**Background**

Makers of coating and etching tools need a high-vacuum pump that puts no oil or wear dust into the chamber. We want a magnetically levitated turbomolecular pump for large process chambers. It is rolled in under the chamber and bolted up to it. A separate controller and a backing pump are already on the tool.

**Goals**

- Pump at least 2,500 L/s of nitrogen, measured with the inlet protected.
- Carry 1,000 mL/min of argon continuously against a backing pressure of 200 Pa.
- Reach full speed within 10 minutes.
- Survive a loss of levitation at full speed without blade contact.
- Keep a burst rotor inside.
- Keep dropped fasteners of M4 and larger away from the rotor.
- Factory cost under 12,000 euros at 300 pumps a year.

**Constraints**

- Inlet: JIS B 2290 VG350, 450 mm outside, twelve M12 bolts on 420 mm. Outlet: KF40.
- Inlet face no more than 480 mm above the floor as delivered; mass no more than 80 kg.
- Plant water: 2 to 4 L/min at up to 5 bar through 10 mm hose. It attacks bare aluminium.
- The controller gives the motor up to 1 kW at 120 V and each magnet circuit up to 5 A. It connects through two detachable cables that must not be interchangeable.
- Some process gases are corrosive. Dry nitrogen is available through a G1/8 connection.
- No oil or grease may be exposed to the vacuum.
- The maker is a precision machining shop that builds vacuum equipment singly. It has no foundry, and special tooling must pay for itself within a year.

**Design reasoning**

**How much rotor the gas needs**

Nitrogen at room temperature strikes an opening at 11.8 L/s per cm². A rotor of 320 mm over a 104 mm hub offers 719 cm², so about 8,500 L/s arrives. The first blade row should keep about 0.38 of it, or 3,200 L/s. A 260 mm rotor on the same hub would offer 446 cm² and reach only about 2,000 L/s, so I take 320 mm.

At 21,000 rpm the tips run at 352 m/s, comparable with the gas molecules' own speed. That speed sets the other loads. The rotating group has an inertia of about 0.07 kg m² and weighs about 11 kg. It stores ½ × 0.07 × 2,200² = 170 kJ.

**Putting the bearings inside the rotor**

The motor and bearings can stand below the rotor or inside it. The column that holds them rises 143 mm above the rotor's lower end. Below the rotor, it would lift the inlet from 420 to 563 mm, over the 480 mm limit. A bearing above the rotor would stand in the inlet gas. So the rotor is a bell that hangs over a fixed column, and no shaft passes through the vacuum wall. Every seal is static.

**Blades first, then a drag stage**

Eight rotor rows alternate with seven stator rows, 1.5 mm apart. Blade height and angle fall toward the outlet as the gas is compressed. Blades alone cannot meet 200 Pa, where a nitrogen molecule travels only about 0.03 mm between collisions. The bell therefore ends in a plain skirt, 250 mm across, inside a sleeve with eight spiral grooves 5 mm deep. The skirt runs 1.5 mm clear and drags the gas down to the outlet.

**A rotor that holds together at speed**

The skirt's hoop stress is density times speed squared: 2,760 × 264² = 192 MPa at its mean radius. The bell above it bears about 220 MPa. Aluminium 2618 yields at about 370 MPa cold and keeps much of its strength at 120 °C. Fatigue and creep are still to be worked out. Steel would bear 2.8 times the stress at the same speed. The first row's blades thin from 4 mm at the root to 1 mm at the tip, which reduces the pull on the root.

The rotor's 18 mm spigot sits inside the steel shaft. Aluminium grows more than steel, so heat tightens the fit. With a steel spigot in an aluminium bore, 100 K would open the fit by 0.02 mm, about all the grip there is.

**Five axes of levitation**

Two radial magnets have eight poles each. A pole pair has 500 mm² of face and pulls about 260 N at 1.2 T. Two axial magnets face a thrust disc across 0.4 mm gaps. With 175 turns at 2.7 A, one pulls about 300 N before losses, against 110 N of weight. Nine eddy-current probes read the shaft: four at each of two heights and one at its foot.

Without levitation the shaft drops onto dry-lubricated touchdown bearings, 0.15 mm away radially and 0.2 mm endwise. The magnets stand off 0.4 mm, so the bearings touch first. With the shaft tilted fully across both bearings, the rotor's top moves about 0.3 mm sideways. With heat, spin and all tolerances added, the rotor takes up 1.3 of the 2 mm at the blade tips and 1 of the 1.5 mm at the skirt.

**Getting the heat out**

The aluminium column grips the motor and radial magnets by a 0.1 mm shrink fit, which holds to at least 70 °C, and carries their heat into the base. Water crosses the base in a stainless 316 tube bonded into a drilled hole. Plain drilled passages would be cheaper, but the plant water would attack them. The levitated rotor sheds its heat mainly by radiation, so it is finished in black nickel, as are the column, drag sleeve and lower stator rows.

Nitrogen enters the motor space and leaves past the upper touchdown bearing, which keeps process gas off the coils.

**Where the cost aim decides the process**

- **Casing.** One billet for the stainless casing would weigh about 240 kg, for a piece of about 25 kg. A tube welded into two flange rings avoids that. It is welded from inside, then faced and bored in line.
- **Stators.** All seven rows could be milled. The upper three are, because their long blades must stand up to inrushing air. The lower four are cut from 1.2 and 1 mm sheet, and a press raises all their blades in one stroke. Each press tool makes 600 halves a year.
- **Rotor.** It is turned from a forged billet and milled on five axes. The cutters need room between the blades, and their radius stays as the root fillet.
- **Base, column and bottom housing.** They are turned from aluminium 6061 and drilled on the mill. The O-ring seats on the undersides of the base and the bottom housing are open steps that a lathe can cut.
- **Shaft and magnet parts.** The shaft is hardened and ground. The axial magnets and the ring between them are ground too, because their heights set the 0.4 mm gaps.

**What is bought**

Bought parts include the motor, probes, touchdown bearings, sealed connectors, wire cloth, O-rings, water fittings, outlet clamp and castors. The connectors have different shell sizes, with 40 and 10 pins, so the cables cannot be swapped. If one castor lifts off an uneven floor, two opposite ones carry the pump. At the 80 kg limit, wheels that trail 16 mm on a 282 mm circle can then put 80 × 157 / 282 = 45 kg on one. That would overload a 30 kg castor by half, so all four are rated for 50 kg. They stand 56 mm high, and posts of 45 mm above them keep the inlet at 420 mm.

**Building it from the spindle outward**

1. Shrink the journals, sleeves and motor magnet onto the shaft, then grind it and balance it with rotor, disc and nut.
2. Stack sensors, magnets and motor on two glass-fibre rods, threading the leads down. Lower the hot column over the stack.
3. Insert the shaft. Add the touchdown bearings, thrust disc and axial magnets.
4. Lower this spindle into the base. Fit the connectors, close the bottom and stick the warning label round it.
5. Screw on the drag sleeve and the rotor.
6. Working upward, lay the spacer rings and slide the stator halves in from the sides. The one-piece rotor makes split stators necessary.
7. Lower the casing, which clamps the spacers, and screw it down. Fit the outlet and the inlet net.

**Check against the brief**

- Nitrogen speed, 2,500 L/s: to be tested; estimated at 2,900 L/s through the net.
- Argon load at 200 Pa backing: to be tested, with the rotor's temperature.
- Full speed in 10 minutes: to be tested. At constant torque the 800 W motor averages 400 W, so 170 kJ takes about 7 minutes.
- Loss of levitation: clearances suffice on paper; to be tested by drops at speed.
- Burst rotor: to be tested. If it stops in 5 ms, each of the twelve M10 casing screws takes about 14 kN in shear, against about 24 kN of strength. Whether the 6.5 mm casing wall holds the fragments must be calculated first.
- Dropped M4 fasteners: met; the net's openings are 3.55 mm.
- Height: met, 420 of 480 mm. Mass: met, 70 of 80 kg by calculation.
- Inlet, outlet, water and nitrogen connections: met; 450 mm with twelve M12 on 420 mm, KF40, 10 mm push-in, G1/8.
- Controller limits: met, 800 W of 1 kW and 4 A peak of 5 A. Cables not interchangeable: met.
- No exposed oil or grease: met; the touchdown bearings are dry-lubricated.
- Corrosive gas: to be tested. The spacer rings and the upper three stator rows are nickel-plated, because the gas would reach them as bare aluminium; this adds to the cost.
- Cost, and the payback of the press tools: not costed. The welded casing and pressed stators serve the cost aim. Both sums are due before release.

**Weak spots still open**

- The pressed stator rows are estimated to clear the rotor only up to about 35 mbar across a row in an air inrush. The worst inrush must be worked out; if it exceeds 35 mbar a row, they need thicker sheet.
- Hydrogen compression is estimated at only some hundreds; the buyer must say whether that is enough.
- Touchdown bearings must be renewed after several drops.
- With the bottom housing off, the wiring is open to the fingers, and only a label guards against that. It runs round the housing beside all six screws and says to wait until the rotor stands still, then unplug both cables: a coasting rotor needs its magnets and keeps the motor leads live. An inner guard over the wiring must be added.

design.py (build123d, millimetres) builds the pieces and their assembly, and ends with product, the parts list, where each made piece names the folder of its shop programs. Its other words: bodies: what moves as one, the first standing still; joins: how the copies of a body hold; joints: a tree, each at 0 in the pose drawn; order: each copy with the way it comes from, and how far; show: about six seconds of the product at work; yearly: how many are made in a year; spec: the ratings, loads, sizes and flows of such a product; harnesses: wires and cables with their ends, holds and runs, cut to length; tolerances: datums, sizes and fits that matter, by piece. Part 1 of 3:

FILE: design.py
"""Magnetically levitated turbomolecular pump, 3,200 L/s at 21,000 rpm, packed for transport."""
from collections import namedtuple
from math import acos, cos, degrees, dist, radians, sin, sqrt, tan

from build123d import *


# Screws. A ring of them has a thread, a circle, a count, a first angle and a tapped depth.
Metric = namedtuple("Metric", "pitch core clear head key")
METRIC = {3: Metric(0.5, 2.5, 3.4, 5.5, 2.5), 4: Metric(0.7, 3.3, 4.5, 7, 3), 5: Metric(0.8, 4.2, 5.5, 8.5, 4),
          6: Metric(1, 5, 6.6, 10, 5), 8: Metric(1.25, 6.8, 9, 13, 6), 10: Metric(1.5, 8.5, 11, 16, 8),
          12: Metric(1.75, 10.2, 13, 18, 10)}
Screws = namedtuple("Screws", "m circle count start depth")
INLET_BOLTS = Screws(12, 420, 12, -15, 0)  # JIS B 2290 VG350
CASING_SCREWS = Screws(10, 370, 12, -15, 22)
POST_STUDS = Screws(8, 282, 4, -105, 19)
OUTLET_SCREWS = Screws(5, 61, 4, 45, 10)
COVER_SCREWS = Screws(5, 124, 6, 0, 11)
BOSS_SCREWS = Screws(5, 184, 6, 15, 12)
NET_SCREWS = Screws(3, 340, 6, 0, 6)
DRAG_SCREWS = Screws(5, 290, 6, 0, 11)
COLUMN_SCREWS = Screws(6, 140, 6, -15, 12)
CAP_SCREWS = Screws(4, 94, 4, 0, 10)
HOUSING_SCREWS = Screws(5, 110, 4, 22.5, 12)
POT_SCREWS = Screws(4, 88, 4, 0, 11)
ROTOR_SCREWS = Screws(8, 34, 6, 0, 15)
BALANCE_SCREWS = Screws(4, 56, 12, 15, 8)  # the upper plane in which the whole rotor is trimmed
TRIM_SCREWS = Screws(4, 60, 12, 15, 8)  # the lower plane, in the thrust disc between the poles; set in vacuum epoxy
EARTH_SCREW = Screws(5, 260, 1, 120, 12)  # takes the site's earth wire, under the base
BOND_SCREW = Screws(4, 142, 1, 237, 9)  # takes the power connector's earth wire, in the wiring room's roof
MOUNT_SCREW = Screws(3, 142, 1, 266, 7)  # holds the motor harness's tie mount beside it
SINK_D, SINK_H = 9.5, 5.5  # counterbore for an M5 head
WASHER_T, NUT_H, HEAD_H = 2.5, 10.8, 7.5  # M12
LOCK_WASHERS = {10: (10.2, 18.4, 2.5), 12: (12.2, 21.5, 3)}  # JIS B 1251, pressed flat
SAFETY_WASHERS = {3: (3.2, 5.5, 0.45), 4: (4.3, 7, 0.5), 5: (5.3, 9, 0.6), 6: (6.4, 10, 0.7), 8: (8.4, 13, 0.8)}  # pressed flat
EDGE, SLIP = 0.5, 0.05  # chamfer; a spigot's play a side
SHAFT_GRIP = 0.05  # ISO 286 H6/r6: the rings go on at 150 C, with the shaft cooled in liquid nitrogen
MAGNET_GRIP = 0.03  # the brittle magnet takes a lighter shrink fit, held closer
COLUMN_GRIP = 0.1  # shrink fit on the diameter, made at 150 C; the column grips steel up to 70 C at the least
CORD, SEAT_W, SEAT_H = 2.5, 3.25, 1.9  # the small O-rings and their seats: 24% squeeze

# Heights above the floor
CASTOR_H, BASE_Z, JOINT_Z, INLET_Z = 56, 101, 229, 420
FLOOR_Z, SHOULDER_Z, ROTOR_Z = 170, 402, 338  # the base's floor, the casing's shoulder, the rotor's seat

# Casing: a tube welded from inside into two flanges; the inlet flange is to JIS B 2290 VG350
INLET_D, INLET_T, CASING_D, JOINT_D, JOINT_T = 450, 21, 348, 392, 17
CASING_BORE, INLET_BORE, REBATE_H, WELD = 335, 324, 3, 3  # the welds fill a chamfer at each end of the bore
CASING_Z = JOINT_Z + JOINT_T - REBATE_H
CASING_H = SHOULDER_Z - CASING_Z
INLET_GROOVE, JOINT_GROOVE = (380, 396, 4.5), (342, 353, 3)  # inside, outside, depth
BLANK_D, BLANK_T = 448, 2
NET_D, NET_T, NET_SEAT_D, NET_SEAT_H = 349, 1, 350, 5
NET_RADII, NET_SLOT, NET_SPOKES, NET_SPOKE_W = (14, 89), 72, 6, 3  # the frame under the mesh
MESH_OPENING, MESH_WIRE, MESH_EDGE = 3.55, 0.5, (322, 332, 1.2)  # ISO 4783 wire cloth and its bound edge
EYE_D, EYE_WIRE, EYE_H, EYE_BOSS, EYE_TAP = 50, 10, 40, (24, 21), 17  # JIS B 1169 M12
LABEL_T = 0.2
Label = namedtuple("Label", "d angle z width height")
NAMEPLATE, CODE_LABEL = Label(CASING_D, -61, 266, 80, 41), Label(CASING_D, -91, 306, 57, 21)
TAMPER_SEAL = Label(JOINT_D, -59.5, 223, 49, 14)

# Base: its own heights count from the underside
BASE_D, BASE_H, BASE_FLANGE_T, BOSS_D, BOSS_H, COVER_T = 300, JOINT_Z - BASE_Z, 19, 136, 46, 10
PORT_H, OUTLET_ANGLE, OUTLET_FLAT, OUTLET_FLAT_SPAN = 31, -60, 145.5, (2, 100)
MARK_D, MARK_H, MARK_DEPTH = 3, 117, 4  # index hole in the rim, over the outlet
ROOM_D, FLOOR_H, FLOOR_BORE = 270, FLOOR_Z - BASE_Z, 124
WIRE_ROOM_D, WIRE_ROOM_H = 164, 47  # open to the fingers from below once the bottom housing is off
BOSS_BORE, BOSS_FLANGE_D = 106, 198
WARNING_RING = (142, 172, LABEL_T)  # beside the bottom screws: wait until the rotor stands still, then unplug both cables
OUTLET_BORE, SUMP_R, SUMP_D, SUMP_H = 42, 110, 46, 8  # the way from the ring room to the outlet
COVER_LIP, COVER_ROOM_D, COVER_ROOM_H = 3, 98, 6  # the axial probe's lead turns in this room
WATER_H, FITTING_L, FITTING_GRIP = 45, 34, 14
WATER_TUBE, WATER_HOLE = (8, 10, 278), 10.2  # the water stays in a stainless tube; 250 W warm the base 16 K over it
WATER_R, WATER_ANGLE, WATER_FACE, WATER_SPOT = 97, 82, 104, 20  # it crosses the base behind the column
PURGE_ANGLE, PURGE_FACE, PURGE_H, PURGE_D = 105, 148, 22, 8
Pipe = namedtuple("Pipe", "d pitch core depth spot")
G18 = Pipe(9.73, 0.907, 8.8, 10, 18)  # ISO 228 port
PLATE_W, PLATE_H, PLATE_T, PLATE_ANGLE, PLATE_PITCH, PLATE_TAP = 57, 56, 1, -100, 48, 7
POST_AF, POST_NECK_D, POST_NECK_H, POST_STUD, POST_TAP, POST_H = 20, 19, 20, 16, 17, BASE_Z - CASTOR_H
RELIEF_D, RELIEF_W = 6.2, 2.5  # under the post's stud
WHEEL_D, WHEEL_W, CASTOR_W, CASTOR_TRAIL, HUB_CAP_D, CASTOR_TURNS = 50, 14, 48, 16, 25, (-62, -52, -60, -72)

# Outlet: ISO 2861 KF40
KF_D, KF_RIM, KF_RECESS_D, KF_RECESS_H, KF_TUBE, KF_TAPER, KF_WEB = 55, 3, 41.2, 2.5, 44.5, 15, 3.9
KF_BACK = KF_RIM + (KF_D - KF_TUBE) / 2 * tan(radians(KF_TAPER))
STUB_L, STUB_FLANGE_D, STUB_FLATS, STUB_FLANGE_T, STUB_BORE, STUB_SPIGOT = 34, 70, 56, 6, 38, 4
CLAMP_D, CLAMP_BORE, CLAMP_H, CLAMP_LUGS, CLAMP_BOLT_X, CLAMP_BOLT_L, CLAMP_HINGE = 70, 47, 16, 22, 40, 34, Pos(-36, 0)
KNUCKLE_R, CLAMP_PIN_D, CLAMP_PIN_Y = 7, 3, 6

# Hermetic receptacles, shell sizes 22 and 18; pins as (circle's radius, count)
Socket = namedtuple("Socket", "angle flange screws barrel length bore pins cap_rim cap_length")
SIGNAL = Socket(-150, 41, Screws(3, 45, 4, 45, 7), 34, 16, 26, ((10, 20), (7, 13), (4, 7)), 43, 12)
POWER = Socket(-130, 35, Screws(3, 38, 4, 45, 7), 28, 27, 20, ((6, 10),), 35, 15)
SOCKET_FLAT, SOCKET_FLAT_H, SOCKET_T, SOCKET_BOSS, SOCKET_TAIL = 148.5, 44, 3, 6, 11
PLUG_L = 12  # each harness ends in a keyed plug with crimp contacts, which latches on the pins' tails

# Blade rows from the inlet down. The rotor turns anticlockwise from above; its tips run at 352 m/s.
# The rows pump about 3,200 L/s of nitrogen, 2,900 through the net. Blade roots bear 190 MPa, the bell 220 MPa.
# At speed and 120 C, lying in the touchdown bearings with all tolerances against it, the rotor takes up 1.3 of the 2 mm
# at the tips and 1 of the 1.5 mm at the skirt. Black nickel on it and on what faces its lower half sheds 150 W at 100 C.
ROTOR_D, ROTOR_TOP, ROW_GAP, BLADE_LAND, TIP_T = 320, 64, 1.5, 0.4, 1
Row = namedtuple("Row", "height angle blades thick root tip_angle", defaults=[None])  # angle and thickness at the root
ROTOR_ROWS = [Row(26, 57, 16, 4, 52, 34), Row(14, 49, 26, 2.8, 68, 30), Row(11, 43, 28, 2.5, 74, 24),
              Row(9, 36, 34, 2.2, 82, 21), Row(8, 33, 38, 1.8, 92, 20), Row(7, 25, 42, 1.7, 102, 16),
              Row(6, 21, 42, 1.5, 112, 14), Row(6, 18, 40, 1.4, 125, 14)]
STATOR_ROWS = [Row(12, 34, 34, 1.5, 74), Row(10, 29, 40, 1.5, 76), Row(8, 25, 40, 1.3, 82), Row(6, 20, 54, 1.2, 90),
               Row(5, 18, 58, 1, 100), Row(5, 16, 52, 1, 110), Row(4, 15, 64, 1, 120)]
MILLED_ROWS = 3  # in an air inrush these clear the rotor up to 180 mbar a row; the short ones, pressed from sheet, up to 35
STATOR_D, HUB_GAP, SPLIT = 330.6, 2, 0.2  # rim; gap to the rotor's hub; half the gap between halves
WINDOW_R, SPOKE_W, SLIT, BEND_K = 160, 3.6, 1.2, 0.38  # a pressed blade is bent up from a spoke
SPACER_BORE, SPACER_STEP_D, SPACER_D, SPACER_STEP_H = 324, 331, CASING_BORE - 0.3, 3  # the casing centres them
ROW_Z = [ROTOR_Z + ROTOR_TOP - sum(r.height for r in ROTOR_ROWS[:k + 1] + STATOR_ROWS[:k]) - 2 * k * ROW_GAP
         for k in range(len(ROTOR_ROWS))]  # undersides
STATOR_Z = [z - ROW_GAP - row.height for z, row in zip(ROW_Z, STATOR_ROWS)]
RIM_T = [row.height if k < MILLED_ROWS else row.thick for k, row in enumerate(STATOR_ROWS)] + [0]
SPACER_Z = [z + t for z, t in zip(STATOR_Z + [JOINT_Z + 2 * SPACER_STEP_H], RIM_T)]
# The top spacer is faced to leave the measured stack 0.05 proud, so that the casing screws clamp it; it is drawn clamped.
# It is faced before it is plated, with the nickel's thickness allowed for, so that no edge is left bare.
SPACER_H = [top - z for top, z in zip([SHOULDER_Z] + STATOR_Z, SPACER_Z)]
RECESS_D, WEB_T, SKIRT_BORE, SKIRT_END = 72, 22, 230, -158
SPIGOT_D, SPIGOT_H, SPIGOT_GRIP = 18, 8, 0.03  # the rotor's spigot sits inside the steel shaft, so heat and speed tighten it
JACK_M = 8  # a screw in this thread pushes the rotor off the shaft; left open, it vents the seat
BELL = [(SKIRT_BORE / 2, -106), (58, -38), (58, -12), (48, 0)]  # the hollow over the column
DRAG_BORE, DRAG_FLANGE_D, DRAG_FLANGE_T, DRAG_L = 253, 308, 12, 49
DRAG_STARTS, DRAG_LEAD, DRAG_DEPTH, DRAG_ARC = 8, 240, 5, 36  # left-hand grooves

# Spindle, from the top down
COLUMN_TOP, COLUMN_D, COLUMN_NOSE_D, COLUMN_FOOT_D, COLUMN_FLANGE = 323, 110, 104, 121, (156, 10)
UPPER_BEARING, LOWER_BEARING, LIP_T, LIP_W = (50, 80, 16), (25, 47, 12), 3, 3
TOUCH_GAP, END_GAP, MAGNET_GAP, PROBE_GAP = 0.15, 0.2, 0.4, 0.5
CORE_D, CORE_H, YOKE_BORE, POLES, POLE_W = 96, 25, 80, 8, 10  # 260 N an axis at 1.2 T, with 1.5 T in the yoke
COIL_R, COIL_L, COIL_BUILD, COIL_PLAY = 27.5, 11, 4.7, 0.2  # the play takes a wrap of tape and the varnish
SENSOR_T, SENSOR_H, SENSOR_BORE = 12, 20, 53
PROBE_D, PROBE_PITCH, PROBE_L = 6, 0.75, 12  # screwed in to a gauge; the radial ones are locked with vacuum epoxy
DISTANCE_H, DISTANCE_BORE = 20, 91
MOTOR_H, MOTOR_BORE, WINDING_D, WINDING_H = 40, 51, 78, 13
WAYS = Screws(5, 84, 4, 45, 0)  # four ways for the leads, down through the stack
PROBE_WAYS, PROBE_WAY_D = Screws(0, 80, 4, 0, 0), 10  # room behind each probe for its lead to turn
MOTOR_WAY, HALL_R = 225, 34  # the phases have this way to themselves; the Hall cable has a hole further in
COAX_GROOVE_D, COAX_GROOVE_W = 76, 7  # round the sensor ring, from the upper probes to their ways
NOTCH_W = 10  # the bearing housing goes on past the leads, which lie in open notches
NOTCHES = {angle: HALL_R + 3.5 if angle == MOTOR_WAY else WAYS.circle / 2 + 1 for angle in range(0, 360, 45)}  # their ends' centres
FLUTE_W, FLUTE_R, HOLDER_NOTCH_R = 8, 46, 42  # down the axial magnets: their leads lie sunk in it as the bottom housing goes on
MOUNT, MOUNT_FOOT, MOUNT_SLOT = (9, 13, 8), 2, (3, 1.3)  # saddle for a 2.5 mm tie
MOUNT_FLAT, MOUNT_ANGLES, MOUNT_H = 49.5, (100, 10, 280, 190), 5  # on the bearing housing, clear of its screws
TERMINAL_T = 0.8  # the earth wire's ring
ROD_D, ROD_L, ROD_HOLE, ROD_R, ROD_ANGLE = 3, 180, 3.1, 43.5, 124  # two rods line the stack up and key it to the column
SLEEVING, LEAD_BUSH = (4.8, 5.3), (3.5, 3.9, 7)  # they keep the leads off the metal
LINER, PHASE_LINER, HALL_BUSH, COAX_BUSH = ((*SLEEVING, length) for length in (152, 47, 12, 3.5))
JOURNAL_D, SLEEVE_H, COLLAR_D, TAIL_D, TAIL_L = 49, 19, 30, 20, 13
UPPER_SEAT, MAGNET_SEAT, LOWER_SEAT = 36.4, 36.2, 36  # each ring passes freely over the seats below its own
PILOT_H, PILOT_D = 2, 100  # the steps that centre the axial magnets
HOUSING_FLANGE_T, HOUSING_NECK_D, HOUSING_GAP = 6, 64, 1  # it seats on the column, clear of the stack within
POT_H, POT_BORE, POT_GROOVE, LEAD_HOLE = 18, 41, (50, 71, 14), 4  # carries the rotor at 1.9 A, twice that at 2.7 A
AXIAL_COIL = (POT_GROOVE[0] + 2 * COIL_PLAY, POT_GROOVE[1] - 1, POT_GROOVE[2] - 0.5)
DISC_D, DISC_T, DISC_BORE, GAP_RING_BORE, HOLDER_D, HOLDER_T = 78, 8, 21, 80, 100, 3
# The shaft's shoulders, the disc, the pots and the gap ring are ground to 0.01: a landed disc stays 0.12 or more off the poles.
UPPER_BEARING_Z = COLUMN_TOP - UPPER_BEARING[2]
UPPER_CORE_Z = UPPER_BEARING_Z - SENSOR_H - CORE_H
MOTOR_Z = UPPER_CORE_Z - DISTANCE_H - MOTOR_H
LOWER_CORE_Z = MOTOR_Z - DISTANCE_H - CORE_H
HOUSING_Z = LOWER_CORE_Z - SENSOR_H - HOUSING_GAP - LIP_T
POT_Z = HOUSING_Z - 2 * LOWER_BEARING[2]
DISC_Z = POT_Z - POT_H - MAGNET_GAP - DISC_T
LOWER_POT_Z = DISC_Z - MAGNET_GAP
GAP_RING_H, HOLDER_Z = DISC_T + 2 * (MAGNET_GAP + PILOT_H), LOWER_POT_Z - POT_H - HOLDER_T

UP, DOWN = (Align.CENTER, Align.CENTER, Align.MIN), (Align.CENTER, Align.CENTER, Align.MAX)
FLIP, CUT = Rot(180, 0, 0), Mode.SUBTRACT


def polar(r, angle, *z):
    return (r * cos(radians(angle)), r * sin(radians(angle)), *z)


def spots(screws):
    return [polar(screws.circle / 2, screws.start + k * 360 / screws.count) for k in range(screws.count)]


def places(screws, z, turn=Rot()):
    return [Pos(x, y, z) * turn for x, y in spots(screws)]


def wall(r, angle, z):
    """A place on a round wall: z points outward, y up."""
    return Plane(polar(r, angle, z), polar(1, angle + 90, 0), polar(1, angle, 0)).location


def outline(*corners):
    """Half a turned section, from corners (r, z) or (r, z, chamfer)."""
    points = []
    for before, (r, z, *size), after in zip(corners[-1:] + corners, corners, corners[1:] + corners):
        shares = [(to, size[0] / dist(to[:2], (r, z))) for to in (before, after) if size]
        points += [(r + (to[0] - r) * s, z + (to[1] - z) * s) for to, s in shares] or [(r, z)]
    return points


def ring(bore, d, height, *edge):
    return outline((bore / 2, 0, *edge), (d / 2, 0, *edge), (d / 2, height, *edge), (bore / 2, height, *edge))


def section(points):
    with BuildSketch(Plane.XZ) as half:
        Polygon(*points, align=None)
    return half.sketch


def turned(points):
    with BuildPart() as piece:
        revolve(section(points))
    return piece.part


def drilled(d, depth):
    """What a 118 degree drill takes away."""
    return turned([(0, 0), (0, -depth - 0.3 * d), (d / 2, -depth), (d / 2, 0)])


def tap_holes(where, m, depth, thread=None):
    thread = thread or METRIC[m]
    with Locations(*where):
        add(drilled(thread.core, depth + 3 * thread.pitch), mode=CUT)
        Cylinder(m / 2, depth, align=DOWN, mode=CUT)


def clear_holes(screws, z=0, turn=Rot(), sunk=False):
    with Locations(*places(screws, z, turn)):
        Hole(METRIC[screws.m].clear / 2)
        if sunk:
            Cylinder(SINK_D / 2, SINK_H, align=DOWN, mode=CUT)


def plain_holes(where, d):
    with Locations(*where):
        Hole(d / 2)


def notch(r, angle, width, z0, z1):
    """A way for leads along the axis, open outward from its round end at r."""
    with BuildPart() as way:
        with BuildSketch(Plane.XY.offset(z0)):
            SlotCenterPoint((r + CORE_D / 4, 0), (r, 0), width)
        extrude(amount=z1 - z0)
    return way.part.rotate(Axis.Z, angle)


def hexagon(across, z0, z1, bevel=False):
    with BuildPart() as prism:
        with BuildSketch(Plane.XY.offset(z0)):
            RegularPolygon(across / 2, 6, major_radius=False)
        extrude(amount=z1 - z0)
        if bevel:
            corner, size = 0.58 * across, 0.08 * across
            revolve(section(outline((0, z0), (corner, z0, size), (corner, z1, size), (0, z1))), mode=Mode.INTERSECT)
    return prism.part


# ---- Vacuum envelope

REBATE_R = CASING_D / 2 + SLIP
INLET_FLANGE = outline((INLET_BORE / 2, REBATE_H), (REBATE_R, REBATE_H), (REBATE_R, 0), (INLET_D / 2, 0, EDGE),
                       (INLET_D / 2, INLET_T, EDGE), (NET_SEAT_D / 2, INLET_T, EDGE), (NET_SEAT_D / 2, INLET_T - NET_SEAT_H),
                       (INLET_BORE / 2, INLET_T - NET_SEAT_H))
JOINT_FLANGE = outline((CASING_BORE / 2, 0, 1), (JOINT_D / 2, 0, 1), (JOINT_D / 2, JOINT_T, EDGE), (REBATE_R, JOINT_T),
                       (REBATE_R, JOINT_T - REBATE_H), (CASING_BORE / 2, JOINT_T - REBATE_H))


def casing_outline(stock=0):
    bore, weld = CASING_BORE / 2 - stock, WELD + stock
    return outline((bore, 0, weld), (CASING_D / 2, 0), (CASING_D / 2, CASING_H), (bore, CASING_H, weld))


def make_casing():
    return turned(casing_outline())


def make_inlet_flange():
    with BuildPart() as flange:
        revolve(section(INLET_FLANGE))
        with Locations(Pos(0, 0, INLET_T) * FLIP):
            add(turned(ring(*INLET_GROOVE)), mode=CUT)
        clear_holes(INLET_BOLTS)
        tap_holes(places(NET_SCREWS, INLET_T - NET_SEAT_H), NET_SCREWS.m, NET_SCREWS.depth)
    return flange.part


def make_joint_flange():
    with BuildPart() as flange:
        revolve(section(JOINT_FLANGE))
        clear_holes(CASING_SCREWS)
    return flange.part


BASE = outline((WIRE_ROOM_D / 2, SEAT_H), (WIRE_ROOM_D / 2 + SEAT_W, SEAT_H), (WIRE_ROOM_D / 2 + SEAT_W, 0),
               (BASE_D / 2, 0, EDGE), (BASE_D / 2, BASE_H - BASE_FLANGE_T, 1),
               (JOINT_D / 2, BASE_H - BASE_FLANGE_T, EDGE), (JOINT_D / 2, BASE_H, EDGE),
               (CASING_BORE / 2 - SLIP, BASE_H), (CASING_BORE / 2 - SLIP, BASE_H + SPACER_STEP_H, 0.3),
               (SPACER_STEP_D / 2 - SLIP, BASE_H + SPACER_STEP_H), (SPACER_STEP_D / 2 - SLIP, BASE_H + 2 * SPACER_STEP_H, EDGE),
               (SPACER_BORE / 2, BASE_H + 2 * SPACER_STEP_H), (SPACER_BORE / 2, BASE_H), (ROOM_D / 2, BASE_H, 1),
               (ROOM_D / 2, FLOOR_H, 1), (FLOOR_BORE / 2, FLOOR_H, 1), (FLOOR_BORE / 2, WIRE_ROOM_H, 1),
               (WIRE_ROOM_D / 2, WIRE_ROOM_H, 1))
OUTLET_PLACE, PURGE_PLACE = wall(OUTLET_FLAT, OUTLET_ANGLE, PORT_H), wall(PURGE_FACE, PURGE_ANGLE, PURGE_H)
MARK_PLACE = wall(JOINT_D / 2, OUTLET_ANGLE, MARK_H)
WATER_ENDS = [Pos(polar(WATER_R, WATER_ANGLE, 0)) * wall(0, WATER_ANGLE + turn, WATER_H) for turn in (-90, 90)]  # from its middle
PURGE_DEPTH = PURGE_FACE - WIRE_ROOM_D / 2 + 2
PLATE_HOLES = [wall(BASE_D / 2, degrees(u * PLATE_PITCH / (BASE_D + PLATE_T)), (PLATE_H + v * PLATE_PITCH) / 2)
               for u in (-1, 1) for v in (-1, 1)]
PLATE_PLACES = [Rot(0, 0, PLATE_ANGLE) * place for place in PLATE_HOLES]
BASE_SCREWS = [(CASING_SCREWS, BASE_H, Rot()), (DRAG_SCREWS, BASE_H, Rot()), (COLUMN_SCREWS, FLOOR_H, Rot()),
               (POST_STUDS, 0, FLIP), (EARTH_SCREW, 0, FLIP), (BOSS_SCREWS, 0, FLIP),
               (BOND_SCREW, WIRE_ROOM_H, FLIP), (MOUNT_SCREW, WIRE_ROOM_H, FLIP)]
Port = namedtuple("Port", "place span bore depth screws")  # a flat, a bore with an O-ring seat, four tapped holes
PORTS = [Port(OUTLET_PLACE, OUTLET_FLAT_SPAN, OUTLET_BORE, OUTLET_FLAT - SUMP_R, OUTLET_SCREWS),
         *[Port(wall(SOCKET_FLAT, s.angle, PORT_H), (PORT_H - SOCKET_FLAT_H / 2, PORT_H + SOCKET_FLAT_H / 2), s.bore,
                SOCKET_FLAT - WIRE_ROOM_D / 2 + 2, s.screws) for s in (SIGNAL, POWER)]]


def make_base():
    with BuildPart() as base:
        revolve(section(BASE))
        with Locations(Pos(0, 0, BASE_H) * FLIP):
            add(turned(ring(*JOINT_GROOVE)), mode=CUT)
        with Locations(polar(SUMP_R, OUTLET_ANGLE, SUMP_H)):
            Cylinder(SUMP_D / 2, FLOOR_H, align=UP, mode=CUT)
        for port in PORTS:
            with Locations(port.place * Pos(0, sum(port.span) / 2 - PORT_H)):
                Box(BASE_D / 3, port.span[1] - port.span[0], 10, align=UP, mode=CUT)
            with Locations(port.place):
                Cylinder(port.bore / 2, port.depth, align=DOWN, mode=CUT)
                Cylinder(port.bore / 2 + SEAT_W, SEAT_H, align=DOWN, mode=CUT)
            tap_holes([port.place * p for p in places(port.screws, 0)], port.screws.m, port.screws.depth)
        with Locations(*[end * Pos(0, 0, WATER_FACE) for end in WATER_ENDS]):
            Cylinder(WATER_SPOT / 2, WATER_SPOT, align=UP, mode=CUT)
        plain_holes(WATER_ENDS[:1], WATER_HOLE)
        with Locations(PURGE_PLACE):
            Cylinder(G18.spot / 2, G18.spot, align=UP, mode=CUT)
            add(drilled(PURGE_D, PURGE_DEPTH), mode=CUT)
        tap_holes([PURGE_PLACE], G18.d, G18.depth, G18)
        for screws, z, turn in BASE_SCREWS:
            tap_holes(places(screws, z, turn), screws.m, screws.depth)
        tap_holes(PLATE_PLACES, 3, PLATE_TAP)
        with Locations(MARK_PLACE):
            add(drilled(MARK_D, MARK_DEPTH), mode=CUT)
    return base.part


BOSS = outline((BOSS_BORE / 2, SEAT_H - BOSS_H), (BOSS_BORE / 2 + SEAT_W, SEAT_H - BOSS_H), (BOSS_BORE / 2 + SEAT_W, -BOSS_H),
               (BOSS_D / 2, -BOSS_H, EDGE), (BOSS_D / 2, -COVER_T, 1), (BOSS_FLANGE_D / 2, -COVER_T, EDGE), (BOSS_FLANGE_D / 2, 0, EDGE),
               (WIRE_ROOM_D / 2 - 0.1, 0), (WIRE_ROOM_D / 2 - 0.1, COVER_LIP, EDGE), (BOSS_BORE / 2, COVER_LIP, 3))


def make_bottom_housing():
    with BuildPart() as housing:
        revolve(section(BOSS))
        clear_holes(BOSS_SCREWS)
        tap_holes(places(COVER_SCREWS, -BOSS_H, FLIP), COVER_SCREWS.m, COVER_SCREWS.depth)
    return housing.part


def make_water_tube():
    return turned(ring(*WATER_TUBE))


COVER = outline((0, -COVER_T), (BOSS_D / 2, -COVER_T, EDGE), (BOSS_D / 2, 0, EDGE), (BOSS_BORE / 2 - 0.1, 0),
                (BOSS_BORE / 2 - 0.1, COVER_LIP, EDGE), (COVER_ROOM_D / 2, COVER_LIP), (COVER_ROOM_D / 2, -COVER_ROOM_H),
                (0, -COVER_ROOM_H))


def make_bottom_cover():
    with BuildPart() as cover:
        revolve(section(COVER))
        clear_holes(COVER_SCREWS, -COVER_T, FLIP, sunk=True)
    return cover.part


STUB = outline((STUB_BORE / 2, -STUB_SPIGOT), (OUTLET_BORE / 2 - 0.1, -STUB_SPIGOT, EDGE), (OUTLET_BORE / 2 - 0.1, 0),
               (STUB_FLANGE_D / 2, 0), (STUB_FLANGE_D / 2, STUB_FLANGE_T), (KF_TUBE / 2, STUB_FLANGE_T),
               (KF_TUBE / 2, STUB_L - KF_BACK), (KF_D / 2, STUB_L - KF_RIM), (KF_D / 2, STUB_L), (KF_RECESS_D / 2, STUB_L),
               (KF_RECESS_D / 2, STUB_L - KF_RECESS_H), (STUB_BORE / 2, STUB_L - KF_RECESS_H))


def make_outlet_stub():
    with BuildPart() as stub:
        revolve(section(STUB))
        Box(2 * STUB_FLANGE_D, STUB_FLATS, 3 * STUB_L, mode=Mode.INTERSECT)
        with Locations(*places(OUTLET_SCREWS, 0)):
            Hole(METRIC[OUTLET_SCREWS.m].clear / 2, STUB_FLANGE_T)
    return stub.part


def make_inlet_blank():
    """A dust cover for transport; it comes off before the pump is evacuated."""
    with BuildPart() as blank:
        Cylinder(BLANK_D / 2, BLANK_T, align=UP)
        clear_holes(INLET_BOLTS)
    return blank.part


def net_slots():
    """The windows between two spokes."""
    half = 180 / NET_SPOKES
    with BuildSketch() as slots:
        for r in reversed(NET_RADII):
            Circle(r + NET_SLOT)
            Circle(r, mode=CUT)
        with Locations((0, NET_SPOKE_W / 2 / sin(radians(half)))):
            Polygon((0, 0), polar(NET_D, 90 - half), polar(NET_D, 90 + half), align=None, mode=Mode.INTERSECT)
    return slots.sketch


def make_inlet_net():
    slots = net_slots()
    with BuildPart() as net:
        with BuildSketch():
            Circle(NET_D / 2)
            with PolarLocations(0, NET_SPOKES):
                add(slots, mode=CUT)
            with Locations(*spots(NET_SCREWS)):
                Circle(METRIC[NET_SCREWS.m].clear / 2, mode=CUT)
        extrude(amount=NET_T)
    return net.part


def curved_sheet(d, width, height, thick):
    arc = degrees(2 * width / (d + thick))
    with BuildPart() as sheet:
        revolve(section(ring(d, d + 2 * thick, height)).rotate(Axis.Z, -arc / 2), revolution_arc=arc)
    return sheet.part


def make_side_plate():
    with BuildPart() as plate:
        add(curved_sheet(BASE_D, PLATE_W, PLATE_H, PLATE_T))
        with Locations(*PLATE_HOLES):
            Hole(METRIC[3].clear / 2, 2 * PLATE_T)
    return plate.part


POST = outline((0, -POST_H), (0.6 * POST_AF, -POST_H, 2), (0.6 * POST_AF, -POST_NECK_H - 1.5), (POST_NECK_D / 2, -POST_NECK_H),
               (POST_NECK_D / 2, 0, EDGE), (RELIEF_D / 2, 0), (RELIEF_D / 2, RELIEF_W), (POST_STUDS.m / 2, RELIEF_W), (POST_STUDS.m / 2, POST_STUD, 1),
               (0, POST_STUD))


def make_post():
    with BuildPart() as post:
        add(hexagon(POST_AF, -POST_H, POST_STUD))
        revolve(section(POST), mode=Mode.INTERSECT)
        tap_holes([Pos(0, 0, -POST_H) * FLIP], POST_STUDS.m, POST_TAP)
    return post.part


# ---- Pumping stages

def blade_section(height, angle, thick):
    """Across a blade that stands on z = 0; its upper edge leads, and both edges have a land."""
    run, wide = height / tan(radians(angle)) / 2, thick / sin(radians(angle)) / 2
    edge = run + wide - BLADE_LAND / tan(radians(angle))
    return [(-edge, BLADE_LAND), (-edge, 0), (wide - run, 0), (edge, height - BLADE_LAND), (edge, height), (run - wide, height)]


def blade(row):
    """A rotor blade along x. It thins and flattens toward the tip, so that its own pull hardly twists it."""
    # The root fillet that the ball mill leaves is not drawn
    with BuildPart() as one:
        for x, angle, thick in ((row.root - 2, row.angle, row.thick), (ROTOR_D / 2 + 1, row.tip_angle, TIP_T)):
            with BuildSketch(Plane.YZ.offset(x)):
                Polygon(*blade_section(row.height, angle, thick), align=None)
        loft(ruled=True)
        Cylinder(ROTOR_D / 2, 3 * row.height, rotation=(0, 0, 180), mode=Mode.INTERSECT)
    return one.part


SPIGOT_R = (SPIGOT_D + SPIGOT_GRIP) / 2
HUB_STEPS = [(r.root, z + below.height - ROTOR_Z) for above, below, z in zip(ROTOR_ROWS, ROTOR_ROWS[1:], ROW_Z[1:])
             for r in (above, below)]
HUB = outline((0, -SPIGOT_H), (SPIGOT_R, -SPIGOT_H), (SPIGOT_R, 0), *BELL[::-1], (SKIRT_BORE / 2, SKIRT_END, EDGE),
              (ROTOR_ROWS[-1].root, SKIRT_END, EDGE), *HUB_STEPS[::-1], (ROTOR_ROWS[0].root, ROTOR_TOP),
              (RECESS_D / 2, ROTOR_TOP, 1), (RECESS_D / 2, WEB_T, 4), (0, WEB_T))


def make_rotor():
    with BuildPart() as rotor:
        revolve(section(HUB))
        clear_holes(ROTOR_SCREWS)
        Hole(JACK_M / 2)
        tap_holes(places(BALANCE_SCREWS, WEB_T), BALANCE_SCREWS.m, BALANCE_SCREWS.depth)
        for row, z in zip(ROTOR_ROWS, ROW_Z):
            one = blade(row)
            with Locations((0, 0, z - ROTOR_Z)), PolarLocations(0, row.blades):
                add(one)
    return rotor.part


def bend_allowance(row):
    return radians(row.angle) * (1 + BEND_K) * row.thick


def window(row, inset=0):
    """The window beside a spoke whose edge is the x axis; with an inset, the blade that is left in it."""
    pitch, ends = radians(360 / row.blades), (row.root + inset, WINDOW_R - inset)
    bend = bend_allowance(row) if inset else 0
    return [(x, 0) for x in ends[::-1]] + [(x, SPOKE_W + inset + bend - x * tan(pitch)) for x in ends]


def spoke_angles(row):
    return [(n + 1.5) * 360 / row.blades for n in range(row.blades // 2 - 1)]


def half_ring(k):
    with BuildSketch() as half:
        Circle(STATOR_D / 2)
        Circle(ROTOR_ROWS[k].root + HUB_GAP, mode=CUT)
        split(bisect_by=Plane((0, SPLIT, 0), z_dir=(0, 1, 0)))
    return half.sketch


def stator_ring(k):
    return ring(2 * (ROTOR_ROWS[k].root + HUB_GAP), STATOR_D, STATOR_ROWS[k].height)


def milled_half(k):
    """Blades that lean against the rotor's, between an inner band and a rim of the row's full height."""
    row = STATOR_ROWS[k]
    with BuildPart() as one:
        with BuildSketch(Plane.YZ.offset(row.root - 2)):
            Polygon(*blade_section(row.height, row.angle, row.thick), align=None)
            mirror(about=Plane.YZ, mode=Mode.REPLACE)
        extrude(amount=SPACER_BORE / 2 - row.root + 3, dir=(1, 0, 0))
    with BuildPart() as stator:
        revolve(section(stator_ring(k)))
        revolve(section(ring(2 * row.root, SPACER_BORE, row.height)), mode=CUT)
        with PolarLocations(0, row.blades // 2, 180 / row.blades, 180):
            add(one.part)
        split(bisect_by=Plane((0, SPLIT, 0), z_dir=(0, 1, 0)))
    return stator.part


def pressed_blade(row):
    hinge = Axis((0, 0, 2 * row.thick), (-1, 0, 0))  # the bend's radius is one thickness
    with BuildPart() as tab:
        with BuildSketch():
            Polygon(*window(row, SLIT), align=None)
        extrude(amount=row.thick)
    with BuildPart() as one:
        revolve(tab.faces().sort_by(Axis.Y)[-1], hinge, row.angle)
        add(tab.part.rotate(hinge, row.angle))
    return one.part


def pressed_half(k):
    row = STATOR_ROWS[k]
    one, spokes = pressed_blade(row), [Rot(0, 0, angle) for angle in spoke_angles(row)]
    with BuildPart() as stator:
        with BuildSketch():
            add(half_ring(k))
            with Locations(*spokes):
                Polygon(*window(row), align=None, mode=CUT)
        extrude(amount=row.thick)
        with Locations(*spokes):
            add(one)
    return stator.part


def make_stator_half(k):
    return milled_half(k) if k < MILLED_ROWS else pressed_half(k)


def spacer_outline(k):
    """It stands on a stator's rim at z = 0; its lip hangs round that rim and the step of the spacer below."""
    top, lip, step = SPACER_H[k], -RIM_T[k] - SPACER_STEP_H + 0.5, SPACER_STEP_D / 2
    ledge = top - SPACER_STEP_H
    neck = [(SPACER_D / 2, ledge, 0.3), (step - SLIP, ledge), (step - SLIP, top, 0.3)] if k else [(SPACER_D / 2, top, 1)]
    return outline((SPACER_BORE / 2, 0), (step, 0), (step, lip, 0.3), (SPACER_D / 2, lip, 0.3), *neck, (SPACER_BORE / 2, top))


def make_spacer(k):
    return turned(spacer_outline(k))


DRAG = outline((DRAG_BORE / 2, -DRAG_L), (ROOM_D / 2 - SLIP, -DRAG_L, 1), (ROOM_D / 2 - SLIP, 0), (DRAG_FLANGE_D / 2, 0, EDGE),
               (DRAG_FLANGE_D / 2, DRAG_FLANGE_T, EDGE), (DRAG_BORE / 2, DRAG_FLANGE_T))


def make_drag_stator():
    length = DRAG_L + DRAG_FLANGE_T + 2
    with BuildSketch(Plane.XY.offset(-DRAG_L - 1)) as mouth:
        Circle(DRAG_BORE / 2 + DRAG_DEPTH)
        Polygon(polar(DRAG_BORE / 2 - 2, 0), polar(ROOM_D, 0), polar(ROOM_D, DRAG_ARC), polar(DRAG_BORE / 2 - 2, DRAG_ARC),
                align=None, mode=Mode.INTERSECT)
    groove = Solid.extrude_linear_with_rotation(mouth.sketch.face(), (0, 0, 0), (0, 0, length), -360 * length / DRAG_LEAD)
    with BuildPart() as stator:
        revolve(section(DRAG))
        clear_holes(DRAG_SCREWS, DRAG_FLANGE_T, sunk=True)
        with PolarLocations(0, DRAG_STARTS):
            add(groove, mode=CUT)
    return stator.part


# ---- Shaft

LAND_D, FOOT_D = UPPER_BEARING[0] - 2 * TOUCH_GAP, LOWER_BEARING[0] - 2 * TOUCH_GAP
MAGNET_Z, MAGNET_H = LOWER_CORE_Z + CORE_H + SLEEVE_H, MOTOR_H + 2 * (DISTANCE_H - SLEEVE_H)
Step = namedtuple("Step", "d top ground faced", defaults=[False, False])  # ground on its diameter; on the shoulder above it
SHAFT_STEPS = [Step(LAND_D, ROTOR_Z, True), Step(UPPER_SEAT + SHAFT_GRIP, UPPER_CORE_Z + CORE_H + SLEEVE_H, True),
               Step(MAGNET_SEAT + MAGNET_GRIP, MAGNET_Z + MAGNET_H + 1, True), Step(LOWER_SEAT + SHAFT_GRIP, MAGNET_Z + 1, True),
               Step(COLLAR_D, LOWER_CORE_Z - SLEEVE_H), Step(FOOT_D, HOUSING_Z + END_GAP, True, True),
               Step(DISC_BORE - 0.02, POT_Z - END_GAP, True, True), Step(TAIL_D - 1.6, DISC_Z + 3),
               Step(TAIL_D, DISC_Z + 0.5), Step(0, DISC_Z - TAIL_L)]
SOCKET_DEPTH = SPIGOT_H + 1


def shaft_outline(steps=SHAFT_STEPS, stock=0):
    """Its head is no wider than the upper touchdown land, so that bearing lifts off over it."""
    bore = SPIGOT_D / 2 - stock
    corners = [(0, -SOCKET_DEPTH), (bore, -SOCKET_DEPTH), (bore, stock, 1 + 2 * stock), (LAND_D / 2 + stock, stock, EDGE + 2 * stock)]
    for above, below in zip(steps, steps[1:]):
        for step, other in ((above, below), (below, above)):
            extra, under = stock * step.ground, stock * below.faced
            corners.append((step.d / 2 + extra, below.top - ROTOR_Z - under, *[0.3 + 1.5 * extra + under] * (step.d > other.d + 3)))
    return outline(*corners[::-1])


def make_shaft():
    with BuildPart() as shaft:
        revolve(section(shaft_outline()))
        tap_holes(places(ROTOR_SCREWS, 0), ROTOR_SCREWS.m, ROTOR_SCREWS.depth)
    return shaft.part


def make_shaft_sleeve(seat):
    return turned(ring(seat, JOURNAL_D, SLEEVE_H, EDGE))


def make_journal(seat):
    return turned(ring(seat, JOURNAL_D, CORE_H))


DISC_HUB_H = POT_Z - END_GAP - DISC_Z


def disc_outline(stock=0):
    bore, top = DISC_BORE / 2 - stock, DISC_HUB_H + stock
    return outline((bore, -stock, EDGE + 2 * stock), (DISC_D / 2, -stock, EDGE + stock), (DISC_D / 2, DISC_T + stock, EDGE + stock),
                   (COLLAR_D / 2, DISC_T + stock, 2 - stock), (COLLAR_D / 2, top), (bore, top, EDGE + 2 * stock))


def make_thrust_disc():
    with BuildPart() as disc:
        revolve(section(disc_outline()))
        plain_holes(spots(TRIM_SCREWS), TRIM_SCREWS.m)
    return disc.part


# ---- Column and magnetic bearings

SHRUNK_D = CORE_D + COLUMN_GRIP
COLUMN_H, COLUMN_FOOT, COLUMN_SEAT = COLUMN_TOP - FLOOR_Z, HOUSING_Z - FLOOR_Z, UPPER_BEARING_Z - FLOOR_Z
COLUMN = outline((CORE_D / 2, COLUMN_FOOT, 1), (COLUMN_FOOT_D / 2, COLUMN_FOOT, EDGE), (COLUMN_FOOT_D / 2, -14),
                 (FLOOR_BORE / 2 - SLIP, -10), (FLOOR_BORE / 2 - SLIP, 0), (COLUMN_FLANGE[0] / 2, 0, EDGE),
                 (COLUMN_FLANGE[0] / 2, COLUMN_FLANGE[1], EDGE), (COLUMN_D / 2, COLUMN_FLANGE[1], 2),
                 (COLUMN_D / 2, COLUMN_H - 4), (COLUMN_NOSE_D / 2, COLUMN_H), (UPPER_BEARING[1] / 2, COLUMN_H, EDGE),
                 (UPPER_BEARING[1] / 2, COLUMN_SEAT), (CORE_D / 2, COLUMN_SEAT))
ROD_SPOTS, CAP_BORE = [polar(ROD_R, side * ROD_ANGLE) for side in (1, -1)], UPPER_BEARING[1] - 2 * LIP_W


def make_column():
    with BuildPart() as column:
        revolve(section(COLUMN))
        clear_holes(COLUMN_SCREWS)
        tap_holes(places(HOUSING_SCREWS, COLUMN_FOOT, FLIP), HOUSING_SCREWS.m, HOUSING_SCREWS.depth)
        tap_holes(places(CAP_SCREWS, COLUMN_H), CAP_SCREWS.m, CAP_SCREWS.depth)
        plain_holes(ROD_SPOTS, ROD_HOLE)
    return column.part


def make_bearing_cap():
    """It holds the upper touchdown bearing, which is changed from above once the rotor is off."""
    with BuildPart() as cap:
        revolve(section(ring(CAP_BORE, COLUMN_NOSE_D, LIP_T)))
        clear_holes(CAP_SCREWS)
    return cap.part


SENSOR_RING = outline((SENSOR_BORE / 2, 1), (CAP_BORE / 2, 1), (CAP_BORE / 2, 0),
                      (SHRUNK_D / 2, 0, EDGE), (SHRUNK_D / 2, SENSOR_H, EDGE), (DISTANCE_BORE / 2, SENSOR_H),
                      (DISTANCE_BORE / 2, SENSOR_T), (SENSOR_BORE / 2, SENSOR_T))
COAX_GROOVE_H, HALL_SPOT = (SENSOR_T - COAX_GROOVE_W) / 2, polar(HALL_R, MOTOR_WAY)
WAY_ANGLES, PROBE_ANGLES = ([ways.start + k * 360 / ways.count for k in range(ways.count)] for ways in (WAYS, PROBE_WAYS))
PROBE_PLACES = [wall(JOURNAL_D / 2 + PROBE_GAP, angle, SENSOR_T / 2) for angle in PROBE_ANGLES]


def make_sensor_ring():
    with BuildPart() as carrier:
        revolve(section(SENSOR_RING))
        with Locations((0, 0, COAX_GROOVE_H)):
            add(turned(ring(COAX_GROOVE_D, SHRUNK_D + 1, COAX_GROOVE_W)), mode=CUT)
        clear_holes(WAYS)
        plain_holes(spots(PROBE_WAYS), PROBE_WAY_D)
        plain_holes([HALL_SPOT], METRIC[WAYS.m].clear)
        plain_holes(ROD_SPOTS, ROD_HOLE)
        with Locations(*PROBE_PLACES):
            Cylinder(PROBE_D / 2, CORE_D / 2, align=UP, mode=CUT)
    return carrier.part


def make_radial_core(stock=0):
    with BuildPart() as core:
        with BuildSketch():
            Circle(SHRUNK_D / 2 + stock)
            Circle(YOKE_BORE / 2, mode=CUT)
            with PolarLocations(YOKE_BORE / 4, POLES, 180 / POLES):
                Rectangle(YOKE_BORE / 2 + 2, POLE_W)
            Circle(JOURNAL_D / 2 + MAGNET_GAP - stock, mode=CUT)
            with Locations(*spots(WAYS)):  # between the pole pairs, where no flux passes
                Circle(METRIC[WAYS.m].clear / 2, mode=CUT)
        extrude(amount=CORE_H)
        plain_holes(ROD_SPOTS, ROD_HOLE)
    return core.part


def make_guide_rod():
    """Glass fibre, so that no current flows in it through the motor's yoke."""
    with BuildPart() as rod:
        Cylinder(ROD_D / 2, ROD_L, align=UP)
    return rod.part


def make_radial_coil():
    with BuildPart() as coil:
        with BuildSketch():
            RectangleRounded(POLE_W + 2 * COIL_BUILD, CORE_H + 2 * COIL_BUILD, COIL_BUILD)
            Rectangle(POLE_W + 2 * COIL_PLAY, CORE_H + 2 * COIL_PLAY, mode=CUT)
        extrude(amount=COIL_L)
    return coil.part


DISTANCE_RING = ring(DISTANCE_BORE, CORE_D - 2 * SLIP, DISTANCE_H, 0.3)


def make_distance_ring():
    return turned(DISTANCE_RING)


HOUSING_H = HOUSING_Z - POT_Z
HOUSING = outline((LOWER_BEARING[1] / 2, -HOUSING_H, EDGE), (CORE_D / 2 + SLIP, -HOUSING_H),
                  (CORE_D / 2 + SLIP, -HOUSING_H - PILOT_H), (PILOT_D / 2, -HOUSING_H - PILOT_H, EDGE),
                  (PILOT_D / 2, POT_SCREWS.depth - HOUSING_H), (HOUSING_NECK_D / 2, POT_SCREWS.depth - HOUSING_H),
                  (HOUSING_NECK_D / 2, -HOUSING_FLANGE_T), (COLUMN_FOOT_D / 2, -HOUSING_FLANGE_T, EDGE),
                  (COLUMN_FOOT_D / 2, 0, EDGE), (CORE_D / 2 - 0.01, 0), (CORE_D / 2 - 0.01, LIP_T, EDGE),
                  (LOWER_BEARING[1] / 2 - LIP_W, LIP_T), (LOWER_BEARING[1] / 2 - LIP_W, 0), (LOWER_BEARING[1] / 2, 0))
MOUNT_PLACES = [wall(MOUNT_FLAT, angle, MOUNT_H - HOUSING_H) for angle in MOUNT_ANGLES]


def make_bearing_housing():
    with BuildPart() as housing:
        revolve(section(HOUSING))
        clear_holes(HOUSING_SCREWS)
        for angle, r in NOTCHES.items():
            add(notch(r, angle, NOTCH_W, -HOUSING_FLANGE_T, LIP_T), mode=CUT)
        with Locations(*places(POT_SCREWS, -HOUSING_H)):
            Hole(POT_SCREWS.m / 2, POT_SCREWS.depth)
        with Locations(*MOUNT_PLACES):
            Box(2 * MOUNT[0], MOUNT[1] + 3, MOUNT[2], align=UP, mode=CUT)
        tap_holes(MOUNT_PLACES, MOUNT_SCREW.m, MOUNT_SCREW.depth)
    return housing.part


LEAD_H, PILOT_R = POT_GROOVE[2] - LEAD_HOLE, GAP_RING_BORE / 2 - SLIP


def pot_outline(stock=0):
    edge, step, back = 0.3 + stock, PILOT_H - stock, POT_H + stock
    return outline((POT_BORE / 2, -stock, edge), (PILOT_R + stock, -stock, edge + stock), (PILOT_R + stock, step),
                   (CORE_D / 2, step, edge), (CORE_D / 2, back, edge), (POT_BORE / 2, back, edge))


def make_axial_pot():
    """The pole faces lie on z = 0."""
    with BuildPart() as pot:
        revolve(section(pot_outline()))
        revolve(section(ring(*POT_GROOVE)), mode=CUT)
        clear_holes(POT_SCREWS)
        add(notch(FLUTE_R, MOTOR_WAY, FLUTE_W, 0, POT_H), mode=CUT)
        with Locations(wall(POT_GROOVE[1] / 2 - 1, MOTOR_WAY, LEAD_H)):
            Cylinder(LEAD_HOLE / 2, CORE_D / 2, align=UP, mode=CUT)
    return pot.part


def make_axial_coil():
    return turned(ring(*AXIAL_COIL))


def gap_ring_outline(stock=0):
    return [(r, z - stock) for r, z in ring(GAP_RING_BORE, CORE_D, GAP_RING_H + 2 * stock, 0.3 + stock)]


def make_gap_ring():
    with BuildPart() as gap_ring:
        revolve(section(gap_ring_outline()))
        clear_holes(POT_SCREWS)
        add(notch(FLUTE_R, MOTOR_WAY, FLUTE_W, 0, GAP_RING_H), mode=CUT)
    return gap_ring.part

def make_probe_holder():
    with BuildPart() as holder:
        Cylinder(HOLDER_D / 2, HOLDER_T, align=UP)
        Hole(PROBE_D / 2)
        clear_holes(POT_SCREWS)
        add(notch(HOLDER_NOTCH_R, MOTOR_WAY, FLUTE_W, 0, HOLDER_T), mode=CUT)
    return holder.part


# ---- Bought parts

def make_cap_screw(m, length, vented=False):
    head = METRIC[m].head / 2
    with BuildPart() as screw:
        revolve(section(outline((0, -length), (m / 2, -length, EDGE), (m / 2, 0), (head, 0), (head, m, m / 10), (0, m))))
        add(hexagon(METRIC[m].key, 0.45 * m, m), mode=CUT)
        if vented:
            Hole(m / 10)
    return screw.part


def make_pan_screw(length):
    with BuildPart() as screw:
        Cylinder(2.8, 2.4, align=UP)
        fillet(screw.edges().sort_by(Axis.Z)[-1], 1.3)
        Cylinder(1.5, length, align=DOWN)
        with Locations((0, 0, 2.4)), PolarLocations(0, 2, angular_range=180):
            Box(3, 0.7, 2.6, mode=CUT)
    return screw.part


def make_bolt(length):
    with BuildPart() as bolt:
        add(hexagon(METRIC[12].head, 0, HEAD_H, bevel=True))
        revolve(section(outline((0, -length), (6, -length, 1), (6, 0), (0, 0))))
    return bolt.part


def make_nut(m, across, height):
    with BuildPart() as nut:
        add(hexagon(across, 0, height, bevel=True))
        Hole(m / 2)
    return nut.part


def make_set_screw(m, length):
    with BuildPart() as screw:
        revolve(section(outline((0, -length), (m / 2, -length, EDGE), (m / 2, 0), (0, 0))))
        add(hexagon(m / 2, -m / 2, 0), mode=CUT)
    return screw.part


def make_net_mesh():
    # The woven wires are drawn straight, in two layers
    (bore, d, thick), pitch = MESH_EDGE, MESH_OPENING + MESH_WIRE
    count = int(bore / pitch)
    offsets = [(k - (count - 1) / 2) * pitch for k in range(count)]
    wires = [Rot(0, 0, turn) * Pos(x, 0, thick / 2 + side * (MESH_WIRE / 2 + 0.01))
             * Cylinder(MESH_WIRE / 2, sqrt((d - 2) ** 2 - 4 * x * x), rotation=(90, 0, 0))
             for turn, side in ((0, -1), (90, 1)) for x in offsets]
    with BuildPart() as mesh:
        revolve(section(ring(*MESH_EDGE)))
        add(wires)
    return mesh.part


def make_spring_washer(m):
    with BuildPart() as washer:
        revolve(section(ring(*LOCK_WASHERS[m])), revolution_arc=352)
    return washer.part


def make_safety_washer(m):
    return turned(ring(*SAFETY_WASHERS[m]))


def make_tie_mount():
    """The bundle lies along x; the tie passes under two bridges, over the screw's head."""
    with BuildPart() as mount:
        Box(*MOUNT, align=UP)
        fillet(mount.edges().group_by(Axis.Z)[-1], 0.8)
        Hole(METRIC[3].clear / 2)
        with Locations((0, 0, MOUNT_FOOT)):
            Cylinder(3, MOUNT[2], align=UP, mode=CUT)
        with Locations((0, 0, MOUNT_FOOT + 3.5)):
            Box(MOUNT_SLOT[0], MOUNT[1], MOUNT_SLOT[1], align=UP, mode=CUT)
    return mount.part


def make_eye_nut():
    with BuildPart() as eye:
        with Locations((0, 0, EYE_H)):
            Torus((EYE_D - EYE_WIRE) / 2, EYE_WIRE / 2, rotation=(90, 0, 0))
        Cone(EYE_BOSS[0] / 2 + 0.5, EYE_BOSS[0] / 2 - 0.5, EYE_BOSS[1], align=UP)
        Cylinder(6, EYE_TAP, align=UP, mode=CUT)
    return eye.part


def make_o_ring(bore, cord):
    return Torus((bore + cord) / 2, cord / 2)


def make_lock_nut():
    with BuildPart() as nut:
        revolve(section(ring(TAIL_D, 32, 10, EDGE)))
        with PolarLocations(16, 4):
            Box(4, 4, 10, align=UP, mode=CUT)
    return nut.part


def make_motor_stator():
    """Wound to order, with the lead ways and rod holes in its yoke. The separate controller limits its current and reads its thermistor."""
    with BuildPart() as stator:
        revolve(section(ring(MOTOR_BORE, SHRUNK_D, MOTOR_H)))
        with Locations((0, 0, -WINDING_H)):
            add(turned(ring(MOTOR_BORE + 3, WINDING_D, MOTOR_H + 2 * WINDING_H, 2)))
        clear_holes(WAYS)
        plain_holes(ROD_SPOTS, ROD_HOLE)
    return stator.part


def make_motor_magnet():
    return turned(ring(MAGNET_SEAT, JOURNAL_D, MAGNET_H))


def pin_spots(socket):
    return [polar(r, k * 360 / count) for r, count in socket.pins for k in range(count)]


def make_socket(socket):
    with BuildPart() as shell:
        with BuildSketch():
            RectangleRounded(socket.flange, socket.flange, 4)
        extrude(amount=SOCKET_T)
        clear_holes(socket.screws)
        Cylinder(socket.barrel / 2 - 1, socket.length, align=UP)
        Cylinder(socket.bore / 2 - 0.1, SOCKET_BOSS, align=DOWN)
        with Locations((0, 0, socket.length)):
            Cylinder(socket.barrel / 2, 0.65 * socket.length, align=DOWN)  # the coupling thread
            Cylinder(socket.barrel / 2 - 2, 11, align=DOWN, mode=CUT)
        with Locations(*[(x, y, -SOCKET_TAIL) for x, y in pin_spots(socket)]):
            Cylinder(0.6, SOCKET_TAIL + socket.length - 3, align=UP)
    return shell.part


def make_inner_plug(socket):
    with BuildPart() as plug:
        Cylinder(socket.bore / 2 - 1, PLUG_L, align=DOWN)
        with Locations(*pin_spots(socket)):
            Hole(0.6, SOCKET_TAIL - SOCKET_BOSS + 1)
    return plug.part


def make_cap(socket):
    # Its ribbed bore is 0.4 under the barrel; it is drawn smooth and stretched on
    r, rim, end = socket.barrel / 2 - 0.02, socket.cap_rim / 2, 1.5 - socket.cap_length
    return turned(outline((0, 0), (r, 0), (r, end), (r + 1.5, end), (r + 1.5, 0), (rim, 0), (rim, 1.5, EDGE), (0, 1.5)))


def make_water_fitting():
    """The tube ends at z = 0; the nut swages a ferrule onto it."""
    with BuildPart() as fitting:
        add(hexagon(19, -FITTING_GRIP, -2, bevel=True))
        add(hexagon(17, 0, 5, bevel=True))
        end, bore, tube = FITTING_L - FITTING_GRIP, WATER_TUBE[0] / 2, WATER_TUBE[1] / 2
        revolve(section(outline((0, -2), (7.5, -2), (7.5, end, 1), (0, end))))
        Cylinder(tube, FITTING_GRIP, align=DOWN, mode=CUT)
        with Locations((0, 0, end)):
            CounterBoreHole(bore, tube, 17)
    return fitting.part


def make_purge_plug():
    with BuildPart() as plug:
        revolve(section(outline((0, -8), (G18.d / 2, -8, EDGE), (G18.d / 2, 0), (7, 0), (7, 3, EDGE), (0, 3))))
        add(hexagon(5, -2, 3), mode=CUT)
    return plug.part


def make_centring_ring():
    with BuildPart() as carrier:
        Cylinder(20.5, 8)
        Cylinder(21, KF_WEB)
        Hole(20)
    return carrier.part


def make_outlet_blank():
    return turned([(0, KF_RECESS_H), (KF_RECESS_D / 2, KF_RECESS_H), (KF_RECESS_D / 2, 0), (KF_D / 2, 0), (KF_D / 2, KF_RIM),
                   (KF_TUBE / 2, KF_BACK), (KF_TUBE / 2, KF_BACK + 0.5), (0, KF_BACK + 0.5)])
